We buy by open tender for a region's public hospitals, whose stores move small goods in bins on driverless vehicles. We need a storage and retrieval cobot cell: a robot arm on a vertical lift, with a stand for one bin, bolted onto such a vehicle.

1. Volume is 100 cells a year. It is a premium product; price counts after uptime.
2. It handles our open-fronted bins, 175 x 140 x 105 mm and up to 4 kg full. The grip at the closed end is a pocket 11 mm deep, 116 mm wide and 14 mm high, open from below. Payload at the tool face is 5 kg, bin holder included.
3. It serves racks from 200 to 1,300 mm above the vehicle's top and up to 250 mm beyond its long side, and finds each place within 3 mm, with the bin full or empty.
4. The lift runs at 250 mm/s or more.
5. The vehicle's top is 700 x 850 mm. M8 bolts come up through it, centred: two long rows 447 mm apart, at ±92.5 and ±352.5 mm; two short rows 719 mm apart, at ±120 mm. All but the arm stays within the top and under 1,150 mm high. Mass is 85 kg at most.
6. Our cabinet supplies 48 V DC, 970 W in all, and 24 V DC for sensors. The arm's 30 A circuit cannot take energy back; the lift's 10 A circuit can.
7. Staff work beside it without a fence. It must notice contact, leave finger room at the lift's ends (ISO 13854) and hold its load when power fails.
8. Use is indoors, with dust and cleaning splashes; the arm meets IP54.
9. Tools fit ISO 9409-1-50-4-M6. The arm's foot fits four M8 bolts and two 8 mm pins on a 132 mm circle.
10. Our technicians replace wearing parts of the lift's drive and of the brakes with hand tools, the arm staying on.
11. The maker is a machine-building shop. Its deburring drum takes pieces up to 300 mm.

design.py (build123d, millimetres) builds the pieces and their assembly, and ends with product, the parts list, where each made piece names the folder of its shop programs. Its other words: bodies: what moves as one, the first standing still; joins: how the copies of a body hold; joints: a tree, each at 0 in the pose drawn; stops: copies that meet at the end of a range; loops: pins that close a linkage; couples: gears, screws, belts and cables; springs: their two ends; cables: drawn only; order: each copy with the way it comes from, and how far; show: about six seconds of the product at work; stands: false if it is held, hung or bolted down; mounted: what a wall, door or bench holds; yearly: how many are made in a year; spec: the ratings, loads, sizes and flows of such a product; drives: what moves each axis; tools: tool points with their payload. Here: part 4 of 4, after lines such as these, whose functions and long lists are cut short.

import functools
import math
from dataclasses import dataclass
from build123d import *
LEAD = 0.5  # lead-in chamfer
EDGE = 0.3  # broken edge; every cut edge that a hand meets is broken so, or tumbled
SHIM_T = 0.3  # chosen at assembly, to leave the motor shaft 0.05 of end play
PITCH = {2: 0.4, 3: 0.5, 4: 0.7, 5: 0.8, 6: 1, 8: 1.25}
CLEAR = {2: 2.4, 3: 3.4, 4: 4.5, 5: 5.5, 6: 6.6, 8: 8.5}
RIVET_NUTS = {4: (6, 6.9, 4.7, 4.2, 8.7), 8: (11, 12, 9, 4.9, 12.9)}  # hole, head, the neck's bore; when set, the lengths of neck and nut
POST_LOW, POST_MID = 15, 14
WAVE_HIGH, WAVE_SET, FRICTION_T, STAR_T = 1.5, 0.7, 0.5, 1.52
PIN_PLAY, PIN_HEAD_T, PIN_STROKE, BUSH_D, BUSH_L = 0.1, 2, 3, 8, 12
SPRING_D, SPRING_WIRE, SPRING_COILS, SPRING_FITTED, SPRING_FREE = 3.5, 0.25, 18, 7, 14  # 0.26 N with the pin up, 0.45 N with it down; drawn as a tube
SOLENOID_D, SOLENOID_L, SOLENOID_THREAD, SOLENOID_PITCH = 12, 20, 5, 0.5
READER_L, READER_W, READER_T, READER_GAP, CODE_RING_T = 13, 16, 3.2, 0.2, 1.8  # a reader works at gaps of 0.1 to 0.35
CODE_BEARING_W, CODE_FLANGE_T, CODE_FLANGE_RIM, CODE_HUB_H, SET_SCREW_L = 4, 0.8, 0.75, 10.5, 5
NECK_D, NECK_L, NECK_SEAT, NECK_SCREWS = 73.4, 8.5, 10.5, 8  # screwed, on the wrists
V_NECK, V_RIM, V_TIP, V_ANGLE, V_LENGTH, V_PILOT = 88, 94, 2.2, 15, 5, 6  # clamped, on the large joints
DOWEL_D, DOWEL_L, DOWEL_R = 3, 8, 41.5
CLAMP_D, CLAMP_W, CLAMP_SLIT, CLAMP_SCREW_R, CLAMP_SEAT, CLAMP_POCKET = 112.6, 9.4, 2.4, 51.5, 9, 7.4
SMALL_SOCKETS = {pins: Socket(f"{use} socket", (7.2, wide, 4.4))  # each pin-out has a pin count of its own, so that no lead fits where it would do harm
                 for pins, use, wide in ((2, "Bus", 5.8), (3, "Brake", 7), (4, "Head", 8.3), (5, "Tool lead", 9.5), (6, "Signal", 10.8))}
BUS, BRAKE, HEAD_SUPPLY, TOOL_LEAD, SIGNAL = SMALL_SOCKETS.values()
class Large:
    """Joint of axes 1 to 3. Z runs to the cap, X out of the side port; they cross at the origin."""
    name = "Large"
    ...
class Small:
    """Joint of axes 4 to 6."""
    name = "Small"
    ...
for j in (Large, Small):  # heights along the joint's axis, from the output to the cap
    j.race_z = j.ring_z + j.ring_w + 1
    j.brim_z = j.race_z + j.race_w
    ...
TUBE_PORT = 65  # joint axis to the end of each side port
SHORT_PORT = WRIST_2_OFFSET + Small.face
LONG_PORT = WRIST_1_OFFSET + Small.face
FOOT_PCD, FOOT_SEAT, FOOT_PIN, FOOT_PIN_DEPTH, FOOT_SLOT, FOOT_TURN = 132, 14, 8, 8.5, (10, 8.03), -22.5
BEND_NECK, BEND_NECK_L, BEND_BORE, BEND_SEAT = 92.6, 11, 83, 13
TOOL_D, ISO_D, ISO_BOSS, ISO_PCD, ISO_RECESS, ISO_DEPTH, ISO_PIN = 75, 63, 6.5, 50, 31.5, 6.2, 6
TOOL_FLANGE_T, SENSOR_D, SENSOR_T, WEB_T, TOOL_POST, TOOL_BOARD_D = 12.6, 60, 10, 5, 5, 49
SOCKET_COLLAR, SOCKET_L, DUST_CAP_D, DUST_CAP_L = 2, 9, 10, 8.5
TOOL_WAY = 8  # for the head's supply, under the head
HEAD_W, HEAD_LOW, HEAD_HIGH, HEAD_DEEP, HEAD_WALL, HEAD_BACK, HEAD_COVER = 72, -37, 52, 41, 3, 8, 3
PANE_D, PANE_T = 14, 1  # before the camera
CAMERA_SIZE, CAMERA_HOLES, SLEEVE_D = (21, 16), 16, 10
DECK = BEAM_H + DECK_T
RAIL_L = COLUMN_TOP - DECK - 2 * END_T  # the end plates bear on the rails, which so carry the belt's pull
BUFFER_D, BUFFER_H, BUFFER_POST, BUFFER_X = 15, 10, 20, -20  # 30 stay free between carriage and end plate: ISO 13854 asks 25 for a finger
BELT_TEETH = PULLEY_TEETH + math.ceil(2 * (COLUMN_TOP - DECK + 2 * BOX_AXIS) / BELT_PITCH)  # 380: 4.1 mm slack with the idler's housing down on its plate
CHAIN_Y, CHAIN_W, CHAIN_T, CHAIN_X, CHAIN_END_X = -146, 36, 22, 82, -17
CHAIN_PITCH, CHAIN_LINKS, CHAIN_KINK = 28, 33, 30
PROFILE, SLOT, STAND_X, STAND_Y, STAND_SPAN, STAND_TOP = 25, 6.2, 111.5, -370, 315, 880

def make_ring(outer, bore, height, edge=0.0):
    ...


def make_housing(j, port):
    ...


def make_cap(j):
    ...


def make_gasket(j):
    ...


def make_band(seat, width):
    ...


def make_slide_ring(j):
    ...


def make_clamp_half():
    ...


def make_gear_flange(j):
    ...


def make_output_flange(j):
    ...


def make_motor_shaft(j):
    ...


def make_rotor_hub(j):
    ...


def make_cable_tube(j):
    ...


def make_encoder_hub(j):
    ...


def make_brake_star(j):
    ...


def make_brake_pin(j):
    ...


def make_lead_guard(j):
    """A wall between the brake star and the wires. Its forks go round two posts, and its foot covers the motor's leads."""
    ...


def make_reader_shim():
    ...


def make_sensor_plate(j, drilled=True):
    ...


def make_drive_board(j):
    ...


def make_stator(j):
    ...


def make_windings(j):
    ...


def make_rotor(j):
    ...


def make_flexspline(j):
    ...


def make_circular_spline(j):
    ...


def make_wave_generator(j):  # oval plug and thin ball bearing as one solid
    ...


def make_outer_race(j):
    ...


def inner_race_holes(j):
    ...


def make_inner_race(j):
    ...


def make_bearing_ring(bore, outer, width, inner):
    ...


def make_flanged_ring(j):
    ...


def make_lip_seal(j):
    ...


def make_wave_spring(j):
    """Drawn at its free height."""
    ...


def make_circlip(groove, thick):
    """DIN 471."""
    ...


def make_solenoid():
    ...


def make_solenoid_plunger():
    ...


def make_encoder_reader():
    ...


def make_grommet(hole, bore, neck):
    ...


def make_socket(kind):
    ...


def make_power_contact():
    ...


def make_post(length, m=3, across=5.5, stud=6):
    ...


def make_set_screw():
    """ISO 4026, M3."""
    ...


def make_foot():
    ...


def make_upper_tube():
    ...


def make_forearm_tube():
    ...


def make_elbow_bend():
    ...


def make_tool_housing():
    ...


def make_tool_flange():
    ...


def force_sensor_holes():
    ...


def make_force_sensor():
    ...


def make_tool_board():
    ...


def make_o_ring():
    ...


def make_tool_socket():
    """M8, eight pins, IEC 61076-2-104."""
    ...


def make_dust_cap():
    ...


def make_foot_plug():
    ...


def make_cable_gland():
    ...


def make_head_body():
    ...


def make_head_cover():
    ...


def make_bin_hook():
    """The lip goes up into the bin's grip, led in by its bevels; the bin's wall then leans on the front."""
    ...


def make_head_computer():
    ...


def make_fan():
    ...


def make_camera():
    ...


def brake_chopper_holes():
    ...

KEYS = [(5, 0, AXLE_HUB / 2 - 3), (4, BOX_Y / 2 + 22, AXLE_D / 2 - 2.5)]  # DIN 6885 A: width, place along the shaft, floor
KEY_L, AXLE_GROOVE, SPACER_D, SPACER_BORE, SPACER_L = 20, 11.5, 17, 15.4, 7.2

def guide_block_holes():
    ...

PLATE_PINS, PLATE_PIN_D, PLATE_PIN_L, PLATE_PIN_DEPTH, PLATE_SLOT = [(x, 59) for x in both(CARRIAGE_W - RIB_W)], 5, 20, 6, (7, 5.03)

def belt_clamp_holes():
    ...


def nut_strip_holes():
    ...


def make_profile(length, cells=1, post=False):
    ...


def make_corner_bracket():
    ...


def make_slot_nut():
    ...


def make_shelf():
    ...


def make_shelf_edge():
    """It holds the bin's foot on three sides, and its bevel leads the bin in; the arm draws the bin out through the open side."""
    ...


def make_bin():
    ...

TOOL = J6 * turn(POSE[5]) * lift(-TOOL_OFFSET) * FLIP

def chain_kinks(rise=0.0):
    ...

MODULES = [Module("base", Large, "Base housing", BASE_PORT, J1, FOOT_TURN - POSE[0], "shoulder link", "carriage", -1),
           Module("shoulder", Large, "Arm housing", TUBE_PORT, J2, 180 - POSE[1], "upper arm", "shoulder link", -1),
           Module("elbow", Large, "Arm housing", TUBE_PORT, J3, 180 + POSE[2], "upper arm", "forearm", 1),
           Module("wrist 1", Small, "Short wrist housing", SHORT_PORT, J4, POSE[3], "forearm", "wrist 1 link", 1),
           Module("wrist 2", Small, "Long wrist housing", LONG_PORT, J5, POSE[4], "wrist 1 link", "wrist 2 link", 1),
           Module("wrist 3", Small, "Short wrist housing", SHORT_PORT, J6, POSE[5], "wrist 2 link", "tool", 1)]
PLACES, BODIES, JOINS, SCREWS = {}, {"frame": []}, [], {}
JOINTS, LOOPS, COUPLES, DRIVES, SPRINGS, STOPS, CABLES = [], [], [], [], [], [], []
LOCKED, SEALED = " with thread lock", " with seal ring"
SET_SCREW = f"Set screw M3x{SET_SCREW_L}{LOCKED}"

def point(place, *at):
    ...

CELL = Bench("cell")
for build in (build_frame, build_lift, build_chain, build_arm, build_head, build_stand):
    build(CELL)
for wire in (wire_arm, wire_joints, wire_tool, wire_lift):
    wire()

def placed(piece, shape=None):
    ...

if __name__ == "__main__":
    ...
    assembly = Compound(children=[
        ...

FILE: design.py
        *placed("Large wave generator", make_wave_generator(Large)),  # Large wave generator
        *placed("Large flexspline", make_flexspline(Large)),  # Large flexspline
        *placed("Large crossed roller outer ring", make_outer_race(Large)),  # Large crossed roller outer ring
        *placed("Large crossed roller inner ring", make_inner_race(Large)),  # Large crossed roller inner ring
        *placed("Large circular spline", make_circular_spline(Large)),  # Large circular spline
        *placed("Large output flange", make_output_flange(Large)),  # Large output flange
        *placed("Large cable tube", make_cable_tube(Large)),  # Large cable tube
        *placed("Large grommet", make_grommet(Large.tube_bore, Large.tube_bore - 1.6, 4)),  # Large grommet
        *placed("Large bearing shim", make_ring(Large.bearing_d - 0.2, Large.seal_d + 0.5, SHIM_T)),  # Large bearing shim
        *placed("Large rotor hub", make_rotor_hub(Large)),  # Large rotor hub
        *placed("Large rotor", make_rotor(Large)),  # Large rotor
        *placed("Brake spring", make_ring(SPRING_D, SPRING_D - 2 * SPRING_WIRE, SPRING_FITTED)),  # Brake spring
        *placed("Brake bush", make_ring(BUSH_D, Large.pin_d, BUSH_L, EDGE)),  # Brake bush
        *placed("Large brake pin", make_brake_pin(Large)),  # Large brake pin
        *placed("Small brake pin", make_brake_pin(Small)),  # Small brake pin
        *placed("Large wave spring", make_wave_spring(Large)),  # Large wave spring
        *placed("Large friction ring", make_ring(Large.brake_d + 10, Large.brake_d + 0.2, FRICTION_T)),  # Large friction ring
        *placed("Large brake star", make_brake_star(Large)),  # Large brake star
        *placed("Large circlip", make_circlip(Large.clip_groove, Large.clip_t)),  # Large circlip
        *placed("Large motor encoder ring", make_ring(*Large.motor_code, CODE_RING_T, EDGE)),  # Large motor encoder ring
        *placed("Large output encoder ring", make_ring(*Large.output_code, CODE_RING_T, EDGE)),  # Large output encoder ring
        *placed("Large lead guard", make_lead_guard(Large)),  # Large lead guard
        *placed("Bearing F6704 outer ring", make_flanged_ring(Large)),  # Bearing F6704 outer ring
        *placed("Bearing F6704 inner ring", make_bearing_ring(Large.code_journal, Large.code_seat, CODE_BEARING_W, inner=True)),  # Bearing F6704 inner ring
        *placed("Standoff M3x15", make_post(POST_LOW)),  # Standoff M3x15
        *placed("Large sensor plate", make_sensor_plate(Large)),  # Large sensor plate
        *placed("Reader shim", make_reader_shim()),  # Reader shim
        *placed("Encoder reader", make_encoder_reader()),  # Encoder reader
        *placed("Brake solenoid", make_solenoid()),  # Brake solenoid
        *placed("Brake solenoid plunger", make_solenoid_plunger()),  # Brake solenoid plunger
        *placed("Set screw M3x5 with thread lock", make_set_screw()),  # Set screw M3x5 with thread lock
        *placed("Standoff M3x14", make_post(POST_MID)),  # Standoff M3x14
        *placed("Large encoder hub", make_encoder_hub(Large)),  # Large encoder hub
        *placed("Large drive board", make_drive_board(Large)),  # Large drive board
        *placed("Power contact", make_power_contact()),  # Power contact
        *placed("Bus socket", make_socket(BUS)),  # Bus socket
        *placed("Large motor socket", make_socket(Large.motor_socket)),  # Large motor socket
        *placed("Signal socket", make_socket(SIGNAL)),  # Signal socket
        *placed("Brake socket", make_socket(BRAKE)),  # Brake socket
        *placed("Head socket", make_socket(HEAD_SUPPLY)),  # Head socket
        *placed("Tool lead socket", make_socket(TOOL_LEAD)),  # Tool lead socket
        *placed("Arm housing", make_housing(Large, TUBE_PORT)),  # Arm housing
        *placed("Short wrist housing", make_housing(Small, SHORT_PORT)),  # Short wrist housing
        *placed("Small stator", make_stator(Small)),  # Small stator
        *placed("Small stator windings", make_windings(Small)),  # Small stator windings
        *placed("Small gear flange", make_gear_flange(Small)),  # Small gear flange
        *placed("Small lip seal", make_lip_seal(Small)),  # Small lip seal
        *placed("Bearing 6803 outer ring", make_bearing_ring(Small.shaft_d, Small.bearing_d, Small.bearing_w, inner=False)),  # Bearing 6803 outer ring
        *placed("Bearing 6803 inner ring", make_bearing_ring(Small.shaft_d, Small.bearing_d, Small.bearing_w, inner=True)),  # Bearing 6803 inner ring
        *placed("Small motor shaft", make_motor_shaft(Small)),  # Small motor shaft
        *placed("Small wave generator", make_wave_generator(Small)),  # Small wave generator
        *placed("Small flexspline", make_flexspline(Small)),  # Small flexspline
        *placed("Small crossed roller outer ring", make_outer_race(Small)),  # Small crossed roller outer ring
        *placed("Small crossed roller inner ring", make_inner_race(Small)),  # Small crossed roller inner ring
        *placed("Small circular spline", make_circular_spline(Small)),  # Small circular spline
        *placed("Small output flange", make_output_flange(Small)),  # Small output flange
        *placed("Small cable tube", make_cable_tube(Small)),  # Small cable tube
        *placed("Small grommet", make_grommet(Small.tube_bore, Small.tube_bore - 1.6, 4)),  # Small grommet
        *placed("Small bearing shim", make_ring(Small.bearing_d - 0.2, Small.seal_d + 0.5, SHIM_T)),  # Small bearing shim
        *placed("Small rotor hub", make_rotor_hub(Small)),  # Small rotor hub
        *placed("Small rotor", make_rotor(Small)),  # Small rotor
        *placed("Small wave spring", make_wave_spring(Small)),  # Small wave spring
        *placed("Small friction ring", make_ring(Small.brake_d + 10, Small.brake_d + 0.2, FRICTION_T)),  # Small friction ring
        *placed("Small brake star", make_brake_star(Small)),  # Small brake star
        *placed("Small circlip", make_circlip(Small.clip_groove, Small.clip_t)),  # Small circlip
        *placed("Small motor encoder ring", make_ring(*Small.motor_code, CODE_RING_T, EDGE)),  # Small motor encoder ring
        *placed("Small output encoder ring", make_ring(*Small.output_code, CODE_RING_T, EDGE)),  # Small output encoder ring
        *placed("Small lead guard", make_lead_guard(Small)),  # Small lead guard
        *placed("Bearing F6701 outer ring", make_flanged_ring(Small)),  # Bearing F6701 outer ring
        *placed("Bearing F6701 inner ring", make_bearing_ring(Small.code_journal, Small.code_seat, CODE_BEARING_W, inner=True)),  # Bearing F6701 inner ring
        *placed("Small sensor plate", make_sensor_plate(Small)),  # Small sensor plate
        *placed("Small encoder hub", make_encoder_hub(Small)),  # Small encoder hub
        *placed("Small drive board", make_drive_board(Small)),  # Small drive board
        *placed("Small motor socket", make_socket(Small.motor_socket)),  # Small motor socket
        *placed("Standoff M3x8", make_post(Large.post_top)),  # Standoff M3x8
        *placed("Standoff M3x6", make_post(Small.post_top)),  # Standoff M3x6
        *placed("Long wrist housing", make_housing(Small, LONG_PORT)),  # Long wrist housing
        *placed("Large slide ring", make_slide_ring(Large)),  # Large slide ring
        *placed("Small slide ring", make_slide_ring(Small)),  # Small slide ring
        *placed("Foot", make_foot()),  # Foot
        *placed("Cable gland", make_cable_gland()),  # Cable gland
        *placed("Foot plug", make_foot_plug()),  # Foot plug
        *placed("Washer M8", make_ring(16, 8.4, 1.6)),  # Washer M8
        *placed("Coupling dowel", make_ring(DOWEL_D, 0, DOWEL_L, EDGE)),  # Coupling dowel
        *placed("Clamp half", make_clamp_half()),  # Clamp half
        *placed("Large band", make_band(CLAMP_D, 2 * V_LENGTH)),  # Large band
        *placed("Upper arm tube", make_upper_tube()),  # Upper arm tube
        *placed("Elbow bend", make_elbow_bend()),  # Elbow bend
        *placed("Forearm tube", make_forearm_tube()),  # Forearm tube
        *placed("Elbow band", make_band(BEND_NECK, BEND_NECK_L)),  # Elbow band
        *placed("Small band", make_band(NECK_D, NECK_L)),  # Small band
        *placed("Tool housing", make_tool_housing()),  # Tool housing
        *placed("Tool socket", make_tool_socket()),  # Tool socket
        *placed("Dust cap", make_dust_cap()),  # Dust cap
        *placed("Tool flange", make_tool_flange()),  # Tool flange
        *placed("Tool flange O-ring", make_o_ring()),  # Tool flange O-ring
        *placed("Force sensor", make_force_sensor()),  # Force sensor
        *placed("Standoff M3x5", make_post(TOOL_POST, stud=4)),  # Standoff M3x5
        *placed("Tool grommet", make_grommet(TOOL_WAY, 2.4, TOOL_FLANGE_T - ISO_DEPTH)),  # Tool grommet
        *placed("Tool board", make_tool_board()),  # Tool board
        *placed("Tool pin", make_ring(ISO_PIN, 0, 10, LEAD)),  # Tool pin
        *placed("Large cap gasket", make_gasket(Large)),  # Large cap gasket
        *placed("Large cap", make_cap(Large)),  # Large cap
        *placed("Small cap gasket", make_gasket(Small)),  # Small cap gasket
        *placed("Small cap", make_cap(Small)),  # Small cap
        *placed("Head body", make_head_body()),  # Head body
        *placed("Head sleeve", make_ring(SLEEVE_D, CLEAR[6], HEAD_BACK)),  # Head sleeve
        *placed("Head washer", make_ring(12, 6.4, 1.6)),  # Head washer
        *placed("Head computer", make_head_computer()),  # Head computer
        *placed("Head cover", make_head_cover()),  # Head cover
        *placed("Bin hook", make_bin_hook()),  # Bin hook
        *placed("Fan", make_fan()),  # Fan
        *placed("Camera", make_camera()),  # Camera
        *placed("Camera pane", make_ring(PANE_D, 0, PANE_T)),  # Camera pane
        *placed("Stand post", make_profile(STAND_TOP - DECK, post=True)),  # Stand post
        *placed("Wide stand post", make_profile(STAND_TOP - DECK, cells=2, post=True)),  # Wide stand post
        *placed("Slot nut", make_slot_nut()),  # Slot nut
        *placed("Stand bar", make_profile(STAND_SPAN)),  # Stand bar
        *placed("Corner bracket", make_corner_bracket()),  # Corner bracket
        *placed("Shelf", make_shelf()),  # Shelf
        *placed("Shelf edge", make_shelf_edge()),  # Shelf edge
        *placed("Shelf washer", make_ring(10, 5.3, 1)),  # Shelf washer
        *placed("Bin", make_bin()),  # Bin
        *placed("Countersunk screw M3x10 with thread lock"),  # Countersunk screw M3x10 with thread lock
        *placed("Countersunk screw M4x12 with thread lock"),  # Countersunk screw M4x12 with thread lock
        *placed("Cap screw M2x6 with thread lock"),  # Cap screw M2x6 with thread lock
        *placed("Cap screw M3x10"),  # Cap screw M3x10
        *placed("Cap screw M3x12"),  # Cap screw M3x12
        *placed("Cap screw M3x16"),  # Cap screw M3x16
        *placed("Cap screw M3x20 with thread lock"),  # Cap screw M3x20 with thread lock
        *placed("Cap screw M3x25 with thread lock"),  # Cap screw M3x25 with thread lock
        *placed("Cap screw M4x12"),  # Cap screw M4x12
        *placed("Cap screw M4x16 with thread lock"),  # Cap screw M4x16 with thread lock
        *placed("Cap screw M4x20"),  # Cap screw M4x20
        *placed("Cap screw M4x25 with thread lock"),  # Cap screw M4x25 with thread lock
        *placed("Cap screw M4x35 with thread lock"),  # Cap screw M4x35 with thread lock
        *placed("Cap screw M5x20"),  # Cap screw M5x20
        *placed("Cap screw M5x16"),  # Cap screw M5x16
        *placed("Cap screw M5x16 with thread lock"),  # Cap screw M5x16 with thread lock
        *placed("Cap screw M5x25 with thread lock"),  # Cap screw M5x25 with thread lock
        *placed("Cap screw M5x30"),  # Cap screw M5x30
        *placed("Cap screw M5x35"),  # Cap screw M5x35
        *placed("Cap screw M6x14 with thread lock"),  # Cap screw M6x14 with thread lock
        *placed("Cap screw M6x16"),  # Cap screw M6x16
        *placed("Cap screw M6x25"),  # Cap screw M6x25
        *placed("Cap screw M6x40 with thread lock"),  # Cap screw M6x40 with thread lock
        *placed("Cap screw M8x20 with thread lock"),  # Cap screw M8x20 with thread lock
        *placed("Cap screw M8x25"),  # Cap screw M8x25
        *placed("Button screw M3x5"),  # Button screw M3x5
        *placed("Button screw M3x6 with seal ring"),  # Button screw M3x6 with seal ring
        *placed("Button screw M3x6 with thread lock"),  # Button screw M3x6 with thread lock
        *placed("Button screw M4x8"),  # Button screw M4x8
        *placed("Button screw M4x12"),  # Button screw M4x12
        *placed("Button screw M5x10"),  # Button screw M5x10
        *placed("Tapping screw 2.2x6.5"),  # Tapping screw 2.2x6.5
        *placed("Tapping screw 2.9x13"),  # Tapping screw 2.9x13
        *placed("Tapping screw 2.9x16"),  # Tapping screw 2.9x16
        *placed("Tapping screw 2.9x19"),  # Tapping screw 2.9x19
    ])


# ================================================================ the product
def made(folder, material, finish, **more):
    return {"folder": folder, "material": material, "finish": finish, **more}


def bought(name, material, finish, grams, *patterns, **more):
    threads = [{"male": False, "d": h.d, "pitch": h.pitch, "from": point(s), "to": point(s, 0, 0, -h.depth)} for h in patterns if h.pitch for s in h.spots]
    return {"bought": name, "material": material, "finish": finish, "grams": grams, **({"threads": threads} if threads else {}), **more}


def thread(male, d, pitch, z0, z1):
    return {"male": male, "d": d, "pitch": pitch, "from": [0, 0, z0], "to": [0, 0, z1]}


ALUMINIUM, STRONG, CAST, SHEET, STEEL = "aluminium 6061-T6", "aluminium 7075-T6", "aluminium A356", "aluminium 5052-H32", "mild steel S235"
GREY, WHITE, BLACK, CAP_BLUE, PRINT_BLUE = "#6f6f70 paint", "#e9e7dc paint", "black anodised", "#9fc2e4 plastic", "#3468c4 plastic"


def joint_pieces(j, torque, motor_torque, plug, grams):
    size, folder = j.name, j.name.lower()
    gear = f"strain wave reducer, silk hat unit {j.gear_size}, 100 to 1, {torque} N m, with crossed roller bearing"
    motor = f"frameless torque motor {j.stator_d} x {j.stack}, bore {j.rotor_bore}, {motor_torque} N m, 48 V"
    bearing, g = f"flanged thin ball bearing {j.code_bearing} ZZ, {j.code_journal} x {j.code_seat} x {CODE_BEARING_W}", iter(grams)
    return {
        f"{size} cap": made(f"{folder}_cap", "PC-ABS", CAP_BLUE),
        f"{size} cap gasket": made(f"{folder}_cap_gasket", "foam", "black foam"),  # closed-cell EPDM
        f"{size} band": made(f"{folder}_band", "rubber NBR", "black rubber"),
        f"{size} slide ring": made(f"{folder}_slide_ring", "PTFE", "white plastic"),
        f"{size} gear flange": made(f"{folder}_gear_flange", STRONG, "aluminium"),
        f"{size} output flange": made(f"{folder}_output_flange", STRONG, "aluminium"),
        f"{size} motor shaft": made(f"{folder}_motor_shaft", "alloy steel 42CrMo4", "steel"),
        f"{size} rotor hub": made(f"{folder}_rotor_hub", "steel C45", "steel"),
        f"{size} cable tube": made(f"{folder}_cable_tube", "stainless steel 304", "stainless steel"),
        f"{size} encoder hub": made(f"{folder}_encoder_hub", ALUMINIUM, "aluminium"),
        f"{size} brake star": made(f"{folder}_brake_star", "spring steel", "steel"),
        f"{size} brake pin": made(f"{folder}_brake_pin", "alloy steel 42CrMo4", "steel"),
        f"{size} lead guard": made(f"{folder}_lead_guard", "PA12", "white plastic"),
        f"{size} sensor plate": made(f"{folder}_sensor_plate", SHEET, "aluminium"),
        f"{size} drive board": made(f"{folder}_drive_board", "FR4", "green"),
        f"{size} stator": bought(motor, "laminated silicon steel", "steel", next(g)),
        f"{size} stator windings": bought(motor, "copper, potted", "copper", next(g)),
        f"{size} rotor": bought(motor, "steel ring with neodymium magnets", "nickel", next(g)),
        f"{size} wave generator": bought(gear, "bearing steel", "bright steel", next(g)),
        f"{size} flexspline": bought(gear, "alloy steel", "bright steel", next(g)),
        f"{size} circular spline": bought(gear, "ductile iron", "grey steel", next(g)),
        f"{size} crossed roller outer ring": bought(gear, "bearing steel", "grey steel", next(g)),
        f"{size} crossed roller inner ring": bought(gear, "bearing steel", "bright steel", next(g), inner_race_holes(j)),
        f"{size} lip seal": bought(f"shaft seal {j.shaft_d} x {j.seal_d} x {j.seal_w}", "rubber NBR", "black rubber", next(g)),
        f"{size} wave spring": bought(f"wave spring washer {j.brake_d} x {j.brake_d + 10} x {j.wave_t}, {j.waves} waves, {j.wave_force} N", "spring steel", "bright steel", next(g), flexible=True),
        f"{size} friction ring": bought(f"shim ring DIN 988 {j.brake_d} x {j.brake_d + 10} x {FRICTION_T}", "spring steel", "steel", next(g)),
        f"{size} bearing shim": bought(f"bearing shim ring {j.seal_d + 0.5} x {j.bearing_d - 0.2} x {SHIM_T}", "spring steel", "steel", round(j.bearing_d / 80, 1)),
        f"{size} circlip": bought(f"shaft circlip DIN 471 {j.brake_d} x {j.clip_t}", "spring steel", "blackened steel", next(g), flexible=True),
        **{f"{size} {use} encoder ring": bought(f"magnetic encoder ring {outer} x {bore}, absolute", "stainless steel 430", "black steel", next(g))
           for use, (outer, bore) in (("motor", j.motor_code), ("output", j.output_code))},
        **{f"Bearing {j.code_bearing} {part} ring": bought(bearing, "bearing steel", "bright steel", next(g)) for part in ("outer", "inner")},
        f"{size} grommet": bought(f"rubber grommet for a {j.tube_bore} mm hole", "rubber NBR", "black rubber", next(g)),
        f"{size} motor socket": bought(f"keyed side-entry board socket and plug {plug}, 3 pins", "PA6", "black plastic", next(g)),
    }


SOLENOID = "tubular push solenoid 12 x 20, 12 V, 0.9 N at its stroke of 3 with 4.8 W, 2.2 N held with 1.2 W, thread pre-coated with thread lock"
GUIDE = f"linear guide with round rail 20 and pillow blocks with sliding liners, each 3200 N sideways and 1900 N off the rail, one side floating, cut to {RAIL_L:.0f} as a pair"
LIFT_MOTOR = "servo gear motor 48 V, 400 W, 13.5 N m after its planetary gearbox 15 to 1, with driver, encoder and power-off brake, IP54"
LIMIT_SENSOR = "inductive proximity sensor, block form, flush sensing face on its side, 4 mm on steel, 24 V, normally closed, with its own indicator, IP67"
ENERGY_CHAIN = f"energy chain {CHAIN_T} x {CHAIN_W}, pitch {CHAIN_PITCH}, bend radius 55, {CHAIN_LINKS} links"
PIECES = {
    **joint_pieces(Large, 140, 2.4, "MR30, 3.5 mm, 15 A, 30 A peak", (291, 170, 191, 170, 115, 170, 500, 360, 1, 2.2, 2.7, 5, 9, 11, 4.2, 2.2, 0.5, 2.5)),
    **joint_pieces(Small, 14, 0.42, "Nano-Fit, 2.5 mm, 6.5 A", (69, 43, 49, 26, 42, 38, 170, 105, 0.5, 1.4, 1.8, 1.8, 4, 8, 2.3, 1.1, 0.2, 1.2)),
    "Foot": made("foot", ALUMINIUM, "aluminium"),
    "Base housing": made("base_housing", CAST, GREY),
    "Arm housing": made("arm_housing", CAST, GREY),
    "Short wrist housing": made("short_wrist_housing", CAST, GREY),
    "Long wrist housing": made("long_wrist_housing", CAST, GREY),
    "Elbow bend": made("elbow_bend", CAST, GREY),
    "Upper arm tube": made("upper_arm_tube", ALUMINIUM, "aluminium"),
    "Forearm tube": made("forearm_tube", ALUMINIUM, "aluminium"),
    "Clamp half": made("clamp_half", STRONG, "aluminium"),
    "Elbow band": made("elbow_band", "rubber NBR", "black rubber"),
    "Brake spring": made("brake_spring", "spring steel", "steel"),
    "Tool housing": made("tool_housing", ALUMINIUM, "aluminium"),
    "Tool flange": made("tool_flange", STRONG, "aluminium"),
    "Tool board": made("tool_board", "FR4", "green"),
    "Head body": made("head_body", "PETG", PRINT_BLUE),
    "Head cover": made("head_cover", "PETG", PRINT_BLUE),
    "Bin hook": made("bin_hook", "PETG", PRINT_BLUE),
    "Column beam": made("column_beam", STEEL, WHITE),
    "Side beam": made("side_beam", STEEL, WHITE),
    "End beam": made("end_beam", STEEL, WHITE),
    "Deck": made("deck", STEEL, WHITE),
    "Backing bar": made("backing_bar", STEEL, WHITE),
    "Connector plate": made("connector_plate", STEEL, WHITE),
    "Column": made("column", ALUMINIUM, WHITE),
    "End plate": made("end_plate", ALUMINIUM, BLACK),
    "Drive pulley housing": made("drive_pulley_housing", ALUMINIUM, BLACK),
    "Idler pulley housing": made("idler_pulley_housing", ALUMINIUM, BLACK),
    "Drive axle": made("drive_axle", "alloy steel 42CrMo4", "steel"),
    "Idler axle": made("idler_axle", "alloy steel 42CrMo4", "steel"),
    "Pulley spacer": made("pulley_spacer", "stainless steel 304", "stainless steel"),
    "Belt shim": made("belt_shim", STEEL, "blackened steel"),
    "Lift cover": made("lift_cover", SHEET, WHITE),
    "Carriage plate": made("carriage_plate", ALUMINIUM, "aluminium"),
    "Adapter plate": made("adapter_plate", STRONG, BLACK),
    "Belt anchor": made("belt_anchor", ALUMINIUM, "aluminium"),
    "Chain bracket": made("chain_bracket", "PETG", PRINT_BLUE),
    "Chain angle": made("chain_angle", "steel DC01", "black paint"),
    "Stand post": made("stand_post", "aluminium 6063-T6", "aluminium"),
    "Wide stand post": made("wide_stand_post", "aluminium 6063-T6", "aluminium"),
    "Stand bar": made("stand_bar", "aluminium 6063-T6", "aluminium"),
    "Shelf": made("shelf", SHEET, WHITE),
    "Shelf edge": made("shelf_edge", ALUMINIUM, "aluminium"),
    "Belt shim leaf": made("belt_shim_leaf", "steel DC01", "blackened steel"),
    "Switch flag": made("switch_flag", "steel DC01", "blackened steel"),
    "Reader shim": made("reader_shim", "stainless steel 304", "stainless steel"),
    "Brake bush": bought(f"hardened bush DIN 179 A {Large.pin_d} x {BUSH_D} x {BUSH_L}", "bearing steel", "bright steel", 2.9),
    "Brake solenoid": bought(SOLENOID, "steel and copper", "nickel", 12, threads=[thread(True, SOLENOID_THREAD, SOLENOID_PITCH, 0, -3)]),
    "Brake solenoid plunger": bought(SOLENOID, "mild steel", "steel", 2.3),
    "Encoder reader": bought("magnetic encoder read head, absolute 18 bit, SPI, 3.3 V", "FR4", "green", 1.5),
    "Power contact": bought("single-pole lamella contact 3 mm, 35 A: side-entry board socket and insulated, coded crimp plug", "brass", "black plastic", 1),
    **{kind.piece: bought(f"keyed side-entry board socket and plug JST GH, 1.25 mm, 1 A, {pins} pins", "PA6", "white plastic", round(0.1 + 0.04 * pins, 2))
       for pins, kind in SMALL_SOCKETS.items()},
    "Force sensor": bought("six-axis force and torque sensor with a through bore, 60 x 10, 200 N, 15 N m, SPI, 3.3 V", STRONG, "aluminium", 70, *force_sensor_holes()),
    "Tool socket": bought("circular connector M8 A, 8 pins, panel, sealed IP67, 30 V, 1.5 A", "brass", "nickel", 5,
                          threads=[thread(True, 8, 0.5, 0, -6), thread(True, 8, 1, SOCKET_COLLAR, SOCKET_L)]),
    "Dust cap": bought("screw-on protective cap for a circular connector M8", "PA6", "grey plastic", 0.3, threads=[thread(False, 8, 1, 0, DUST_CAP_L - 1)]),
    "Foot plug": bought("keyed in-line plug and socket, 2 power pins 35 A and 2 signal pins", "PA6", "white plastic", 7),
    "Cable gland": bought("cable gland M16 x 1.5, cable 4.5 to 10 mm, IP68", "PA6", "black plastic", 6, threads=[thread(True, 16, 1.5, 0, -8)]),
    "Head computer": bought("single-board computer 65 x 56 with radio, 12 V inlet and 5 V outlet, 1.5 W", "FR4", "green", 25),
    "Head sleeve": bought(f"compression limiter {SLEEVE_D} x {CLEAR[6]} x {HEAD_BACK}", "brass", "brass", 3),
    "Fan": bought("axial fan 35 x 35 x 10, 5 V, 0.5 W", "PBT-GF30", "black plastic", 10),
    "Camera": bought("camera module, 5 megapixels, 3.3 V", "FR4", "black plastic", 2),
    "Camera pane": bought(f"clear polycarbonate disc {PANE_D} x {PANE_T}", "PC", "#dfe8ee plastic", 0.2),
    "Guide rail": bought(GUIDE, "aluminium 6063-T6", "#4b4c4e paint", 1220),
    "Guide block": bought(GUIDE, "zinc", "grey steel", 330, *guide_block_holes()),
    "Guide liner": bought(GUIDE, "POM", "#d9c98a plastic", 5.5),
    "Lift gear motor": bought(LIFT_MOTOR, "steel and aluminium", "black paint", 2500),
    "Lift gear motor output": bought(LIFT_MOTOR, "alloy steel", "bright steel", 75),
    "Belt pulley": bought("timing pulley AT5, 24 teeth, 25 mm belt, bore 15, keyway", ALUMINIUM, "aluminium", 65),
    "Toothed belt": bought(f"timing belt AT5, 25 wide, steel cords, open, {BELT_TEETH} teeth", "TPU", "#d9d8d0 plastic", 160),
    "Belt clamp": bought("toothed clamp plate for AT5 x 25", ALUMINIUM, "aluminium", 100, *belt_clamp_holes()),
    "Buffer standoff": bought(f"male-female hexagon standoff M4 x {BUFFER_POST} + 8", "mild steel", "zinc steel", 8,
                              threads=[thread(True, 4, 0.7, 0, -8), thread(False, 4, 0.7, BUFFER_POST, BUFFER_POST - 8)]),
    "Rubber buffer": bought("rubber buffer 15 x 10 with M4 stud", "rubber NR", "black rubber", 3, threads=[thread(True, 4, 0.7, 0, -8)]),
    "Limit sensor": bought(LIMIT_SENSOR, "PBT-GF30", "black plastic", 8),
    "Limit sensor lamp": bought(LIMIT_SENSOR, "PC", "#f01828 plastic", 0.14),
    "Chain link": bought(ENERGY_CHAIN, "PA6-GF30", "black plastic", 9),
    "Nut strip": bought("threaded strip 27 x 9 with two M4 holes", "mild steel", "blackened steel", 6, *nut_strip_holes()),
    "Base connector": bought("keyed heavy-duty panel connector, 6 power pins 35 A and 12 signal pins, IP65 with its plug in", "PC", "grey plastic", 110),
    "Brake chopper": bought("brake chopper for 48 V with its resistor of 1.5 ohm and a keyed plug, on at 52 V, 35 A, 1000 J a stop, 50 W mean, IP54 with its plug in", "aluminium 6063-T6", BLACK, 300,
                            *brake_chopper_holes()),
    "Frame grommet": bought("rubber grommet for a 12 mm hole", "rubber NBR", "black rubber", 0.6),

    "Tool grommet": bought(f"membrane grommet for an {TOOL_WAY} mm hole", "rubber NBR", "black rubber", 0.4),
    "Corner bracket": bought("die-cast corner bracket 25 x 25 for slot 6", "aluminium A380", "aluminium", 11),
    "Slot nut": bought("T-slot nut for profile, slot 6, M5", "mild steel", "zinc steel", 6, threads=[thread(False, 5, 0.8, 0, -5)]),
    "Bin": bought("open-fronted storage bin 175 x 140 x 105", "PP", "#d0101a plastic", 170, prop=True),
    "Axle circlip": bought("shaft circlip DIN 471 12 x 1", "spring steel", "blackened steel", 0.5, flexible=True),
    "Tool flange O-ring": {"bought": "ORING 61x1.5"},
    "Coupling dowel": {"bought": f"ISO2338 {DOWEL_D}x{DOWEL_L}"},
    "Foot pin": {"bought": f"ISO2338 {FOOT_PIN}x16"},
    "Tool pin": {"bought": f"ISO2338 {ISO_PIN}x10"},
    "Carriage pin": {"bought": f"ISO2338 {PLATE_PIN_D}x{PLATE_PIN_L}"},
    SET_SCREW: {"bought": f"ISO4026 M3x{SET_SCREW_L}"},
    "Washer M8": {"bought": "ISO7089 M8"},
    "Shelf washer": {"bought": "ISO7089 M5"},
    "Head washer": {"bought": "ISO7089 M6"},
    **{f"Key {w}x{w}x{KEY_L}": bought(f"parallel key DIN 6885 A {w} x {w} x {KEY_L}", "steel C45", "steel", round(0.15 * w * w, 1)) for w, _, _ in KEYS},
    **{f"Rivet nut M{m}": bought(f"knurled rivet nut M{m} with a small countersunk head of {head}, for a hole of {hole} and a grip of 0.5 to 3", "mild steel", "zinc steel", grams,
                                 threads=[thread(False, m, PITCH[m], -neck, -length)])
       for (m, (hole, head, _, neck, length)), grams in zip(RIVET_NUTS.items(), (1.1, 5.3))},
    **{f"Bearing {size} {part} ring": {"bought": f"BEARING {size}"} for size in (6001, Small.bearing, Large.bearing) for part in ("inner", "outer")},
    **{f"Standoff M3x{n}": bought(f"male-female hexagon standoff M3 x {n} + {stud}, nylon patch on the stud", "brass", "brass", round(0.22 * n, 1),
                                  threads=[thread(True, 3, 0.5, 0, -stud), thread(False, 3, 0.5, n, max(n - stud, 1))])
       for n, stud in ((TOOL_POST, 4), (Small.post_top, 6), (Large.post_top, 6), (POST_MID, 6), (POST_LOW, 6))},
    **{piece: {"bought": f"{standard} {'M' * (standard != 'TAPPING')}{m}x{length}"} for piece, (standard, m, length) in SCREWS.items()},
}
PIECES[f"Button screw M3x6{SEALED}"]["finish"] = "stainless steel"  # the O-ring under its head is not drawn
PIECES["Cap screw M5x20"]["finish"] = "stainless steel"

WORK = [  # seconds, lift, axes 1 to 6, bin
    (1.5, -242, -19.31, 46.63, -178.47, 66.58, 53.50, -57.09, 0),  # down and round to the stand
    (0.15, -242, -19.31, 41.93, -178.85, 61.48, 53.50, -57.09, 0),
    (0.2, -242, -19.31, 36.98, -178.39, 56.99, 53.50, -57.09, 0),  # hook under the grip
    (0.25, -225, -19.31, 36.98, -178.39, 56.99, 53.50, -57.09, 0),  # hook in
    (0.2, -216.6, -19.31, 39.96, -178.76, 59.60, 53.50, -57.09, 30),  # draw the bin off its shelf
    (0.12, -208.2, -19.31, 42.81, -178.84, 62.38, 53.50, -57.09, 60),
    (0.12, -199.8, -19.31, 45.54, -178.63, 65.31, 53.50, -57.09, 90),
    (0.12, -191.4, -19.31, 48.12, -178.15, 68.36, 53.50, -57.09, 120),
    (0.12, -183, -19.31, 50.51, -177.38, 71.55, 53.50, -57.09, 150),
    (0.12, -174.6, -19.31, 52.76, -176.31, 74.84, 53.50, -57.09, 180),
    (0.12, -166.2, -19.31, 54.81, -174.97, 78.24, 53.50, -57.09, 210),
    (0.2, -157.8, -19.31, 56.66, -173.33, 81.72, 53.50, -57.09, 240),
]


def show():
    """The arm fetches the bin and puts it back."""
    poses, steps = [[0] * 8, *(row[1:] for row in WORK)], []
    out = [(row[0], a, b) for row, a, b in zip(WORK, poses, poses[1:])]
    for seconds, start, goal in out + [(seconds, b, a) for seconds, a, b in out[::-1]]:
        parts = max(math.ceil(abs(goal[0] - start[0]) / CHAIN_PITCH), 1)
        for k in range(1, parts + 1):
            values = [round(a + (b - a) * k / parts, 2) for a, b in zip(start, goal)]
            move = dict(zip(["lift", *(m.name for m in MODULES), "bin"], values))
            move |= {link: round(kink - chain_kinks()[link], 3) for link, kink in chain_kinks(values[0]).items()
                     if link not in ("chain link 14", "chain link 27")}
            steps.append({"move": move, "seconds": round(seconds / parts, 2), "steady": True})
    return steps


product = {
    "name": "Storage and retrieval cobot cell: six-axis robot arm on a lift",
    "yearly": 100,
    "pieces": PIECES,
    "bodies": BODIES,
    "joins": JOINS,
    "joints": JOINTS,
    "couples": COUPLES,
    "drives": DRIVES,
    "springs": SPRINGS,
    "stops": STOPS,
    "loops": LOOPS,
    "tools": [{"on": "Tool flange-1", "at": point(TOOL), "payload_kg": 5}],
    # The controller, with its stop relays and the pendant's stop button, is in a cabinet of its own; all cables end at the base connector.
    # No mains comes into the cell; the controller fuses each rail.
    # 48 V, 30 A, from the controller: energy chain, foot gland and plug, then red and black wires from drive board to drive board and to the tool board,
    #   on 35 A contacts; 2.5 mm2 as far as wrist 1, then 1 mm2 PTFE behind a 15 A fuse on each wrist's board. The white pair beside them is the RS-485 bus.
    #   At rated torque and full speed a large axis draws 11.6 A and a wrist 1.4 A; the controller plans each move to keep the sum under 30 A.
    #   The stop button slows the arm and cuts this rail, and every brake pin springs into its star. If the rail fails at speed, each motor
    #   feeds its own board, which brakes the rotor before it lets the pin go. What the motors give back (540 W a large axis, about 250 J in all) goes to
    #   the brake chopper, which lies across the rail on the cell's side of the base connector (red, black) and lives on it: it takes 1800 W at 52 V,
    #   under the boards' suppressors (56.7 V) and regulators (60 V). A board that is cut off from it shorts its windings with the low-side transistors at 56 V.
    # On each drive board: a three-phase bridge feeds the motor (blue, yellow, green). With 70 % through the gear, axes 1 to 3 (0.127 N m/A) take
    #   14 A rated, 17 A peak and 42 V at full speed; the wrists (0.10 N m/A) take 2 A rated, 4 A peak and 36 V.
    #   The bridge's ripple is half of that. At 20 kHz a large board's eight hybrid polymer capacitors bear 10 A, and a wrist board's three 3 A.
    #   12 V, 0.5 A feeds the gate drivers and, through a switch, the brake solenoid; 3.3 V feeds the controller and both encoder readers (grey).
    # On the tool board, behind a 1 A fuse: 12 V, 0.5 A to the head (red and black, through the flange) and to the free tool socket; 3.3 V to the force sensor.
    #   Their plugs have four, five and six pins.
    # In the head (3 W): the computer makes 5 V for the fan and 3.3 V for the camera. The hook needs no power; with a bin on it, it rises at 0.35 m/s at most.
    # 48 V, 10 A, from the controller through the same stop relays: the lift's gear motor and its brake (orange); its bus and encoder (green).
    #   The controller takes what this motor gives back; without the rail, its own brake stops the lift.
    # 24 V, 0.1 A, from the controller: the lift's two limit sensors (black), which open when a flag on a guide block covers them.
    "cables": CABLES,
    "order": CELL.steps,
    "show": show(),
    "stands": False,
    "mounted": ["Column beam-1", "Side beam-1", "End beam-1", "End beam-2"],
    "spec": {"grams": 76000,
             "volts": 48, "watts": 970, "mates": [["Tool flange-1", "PCD 50"], ["Foot-1", "PCD 132"]]},
}
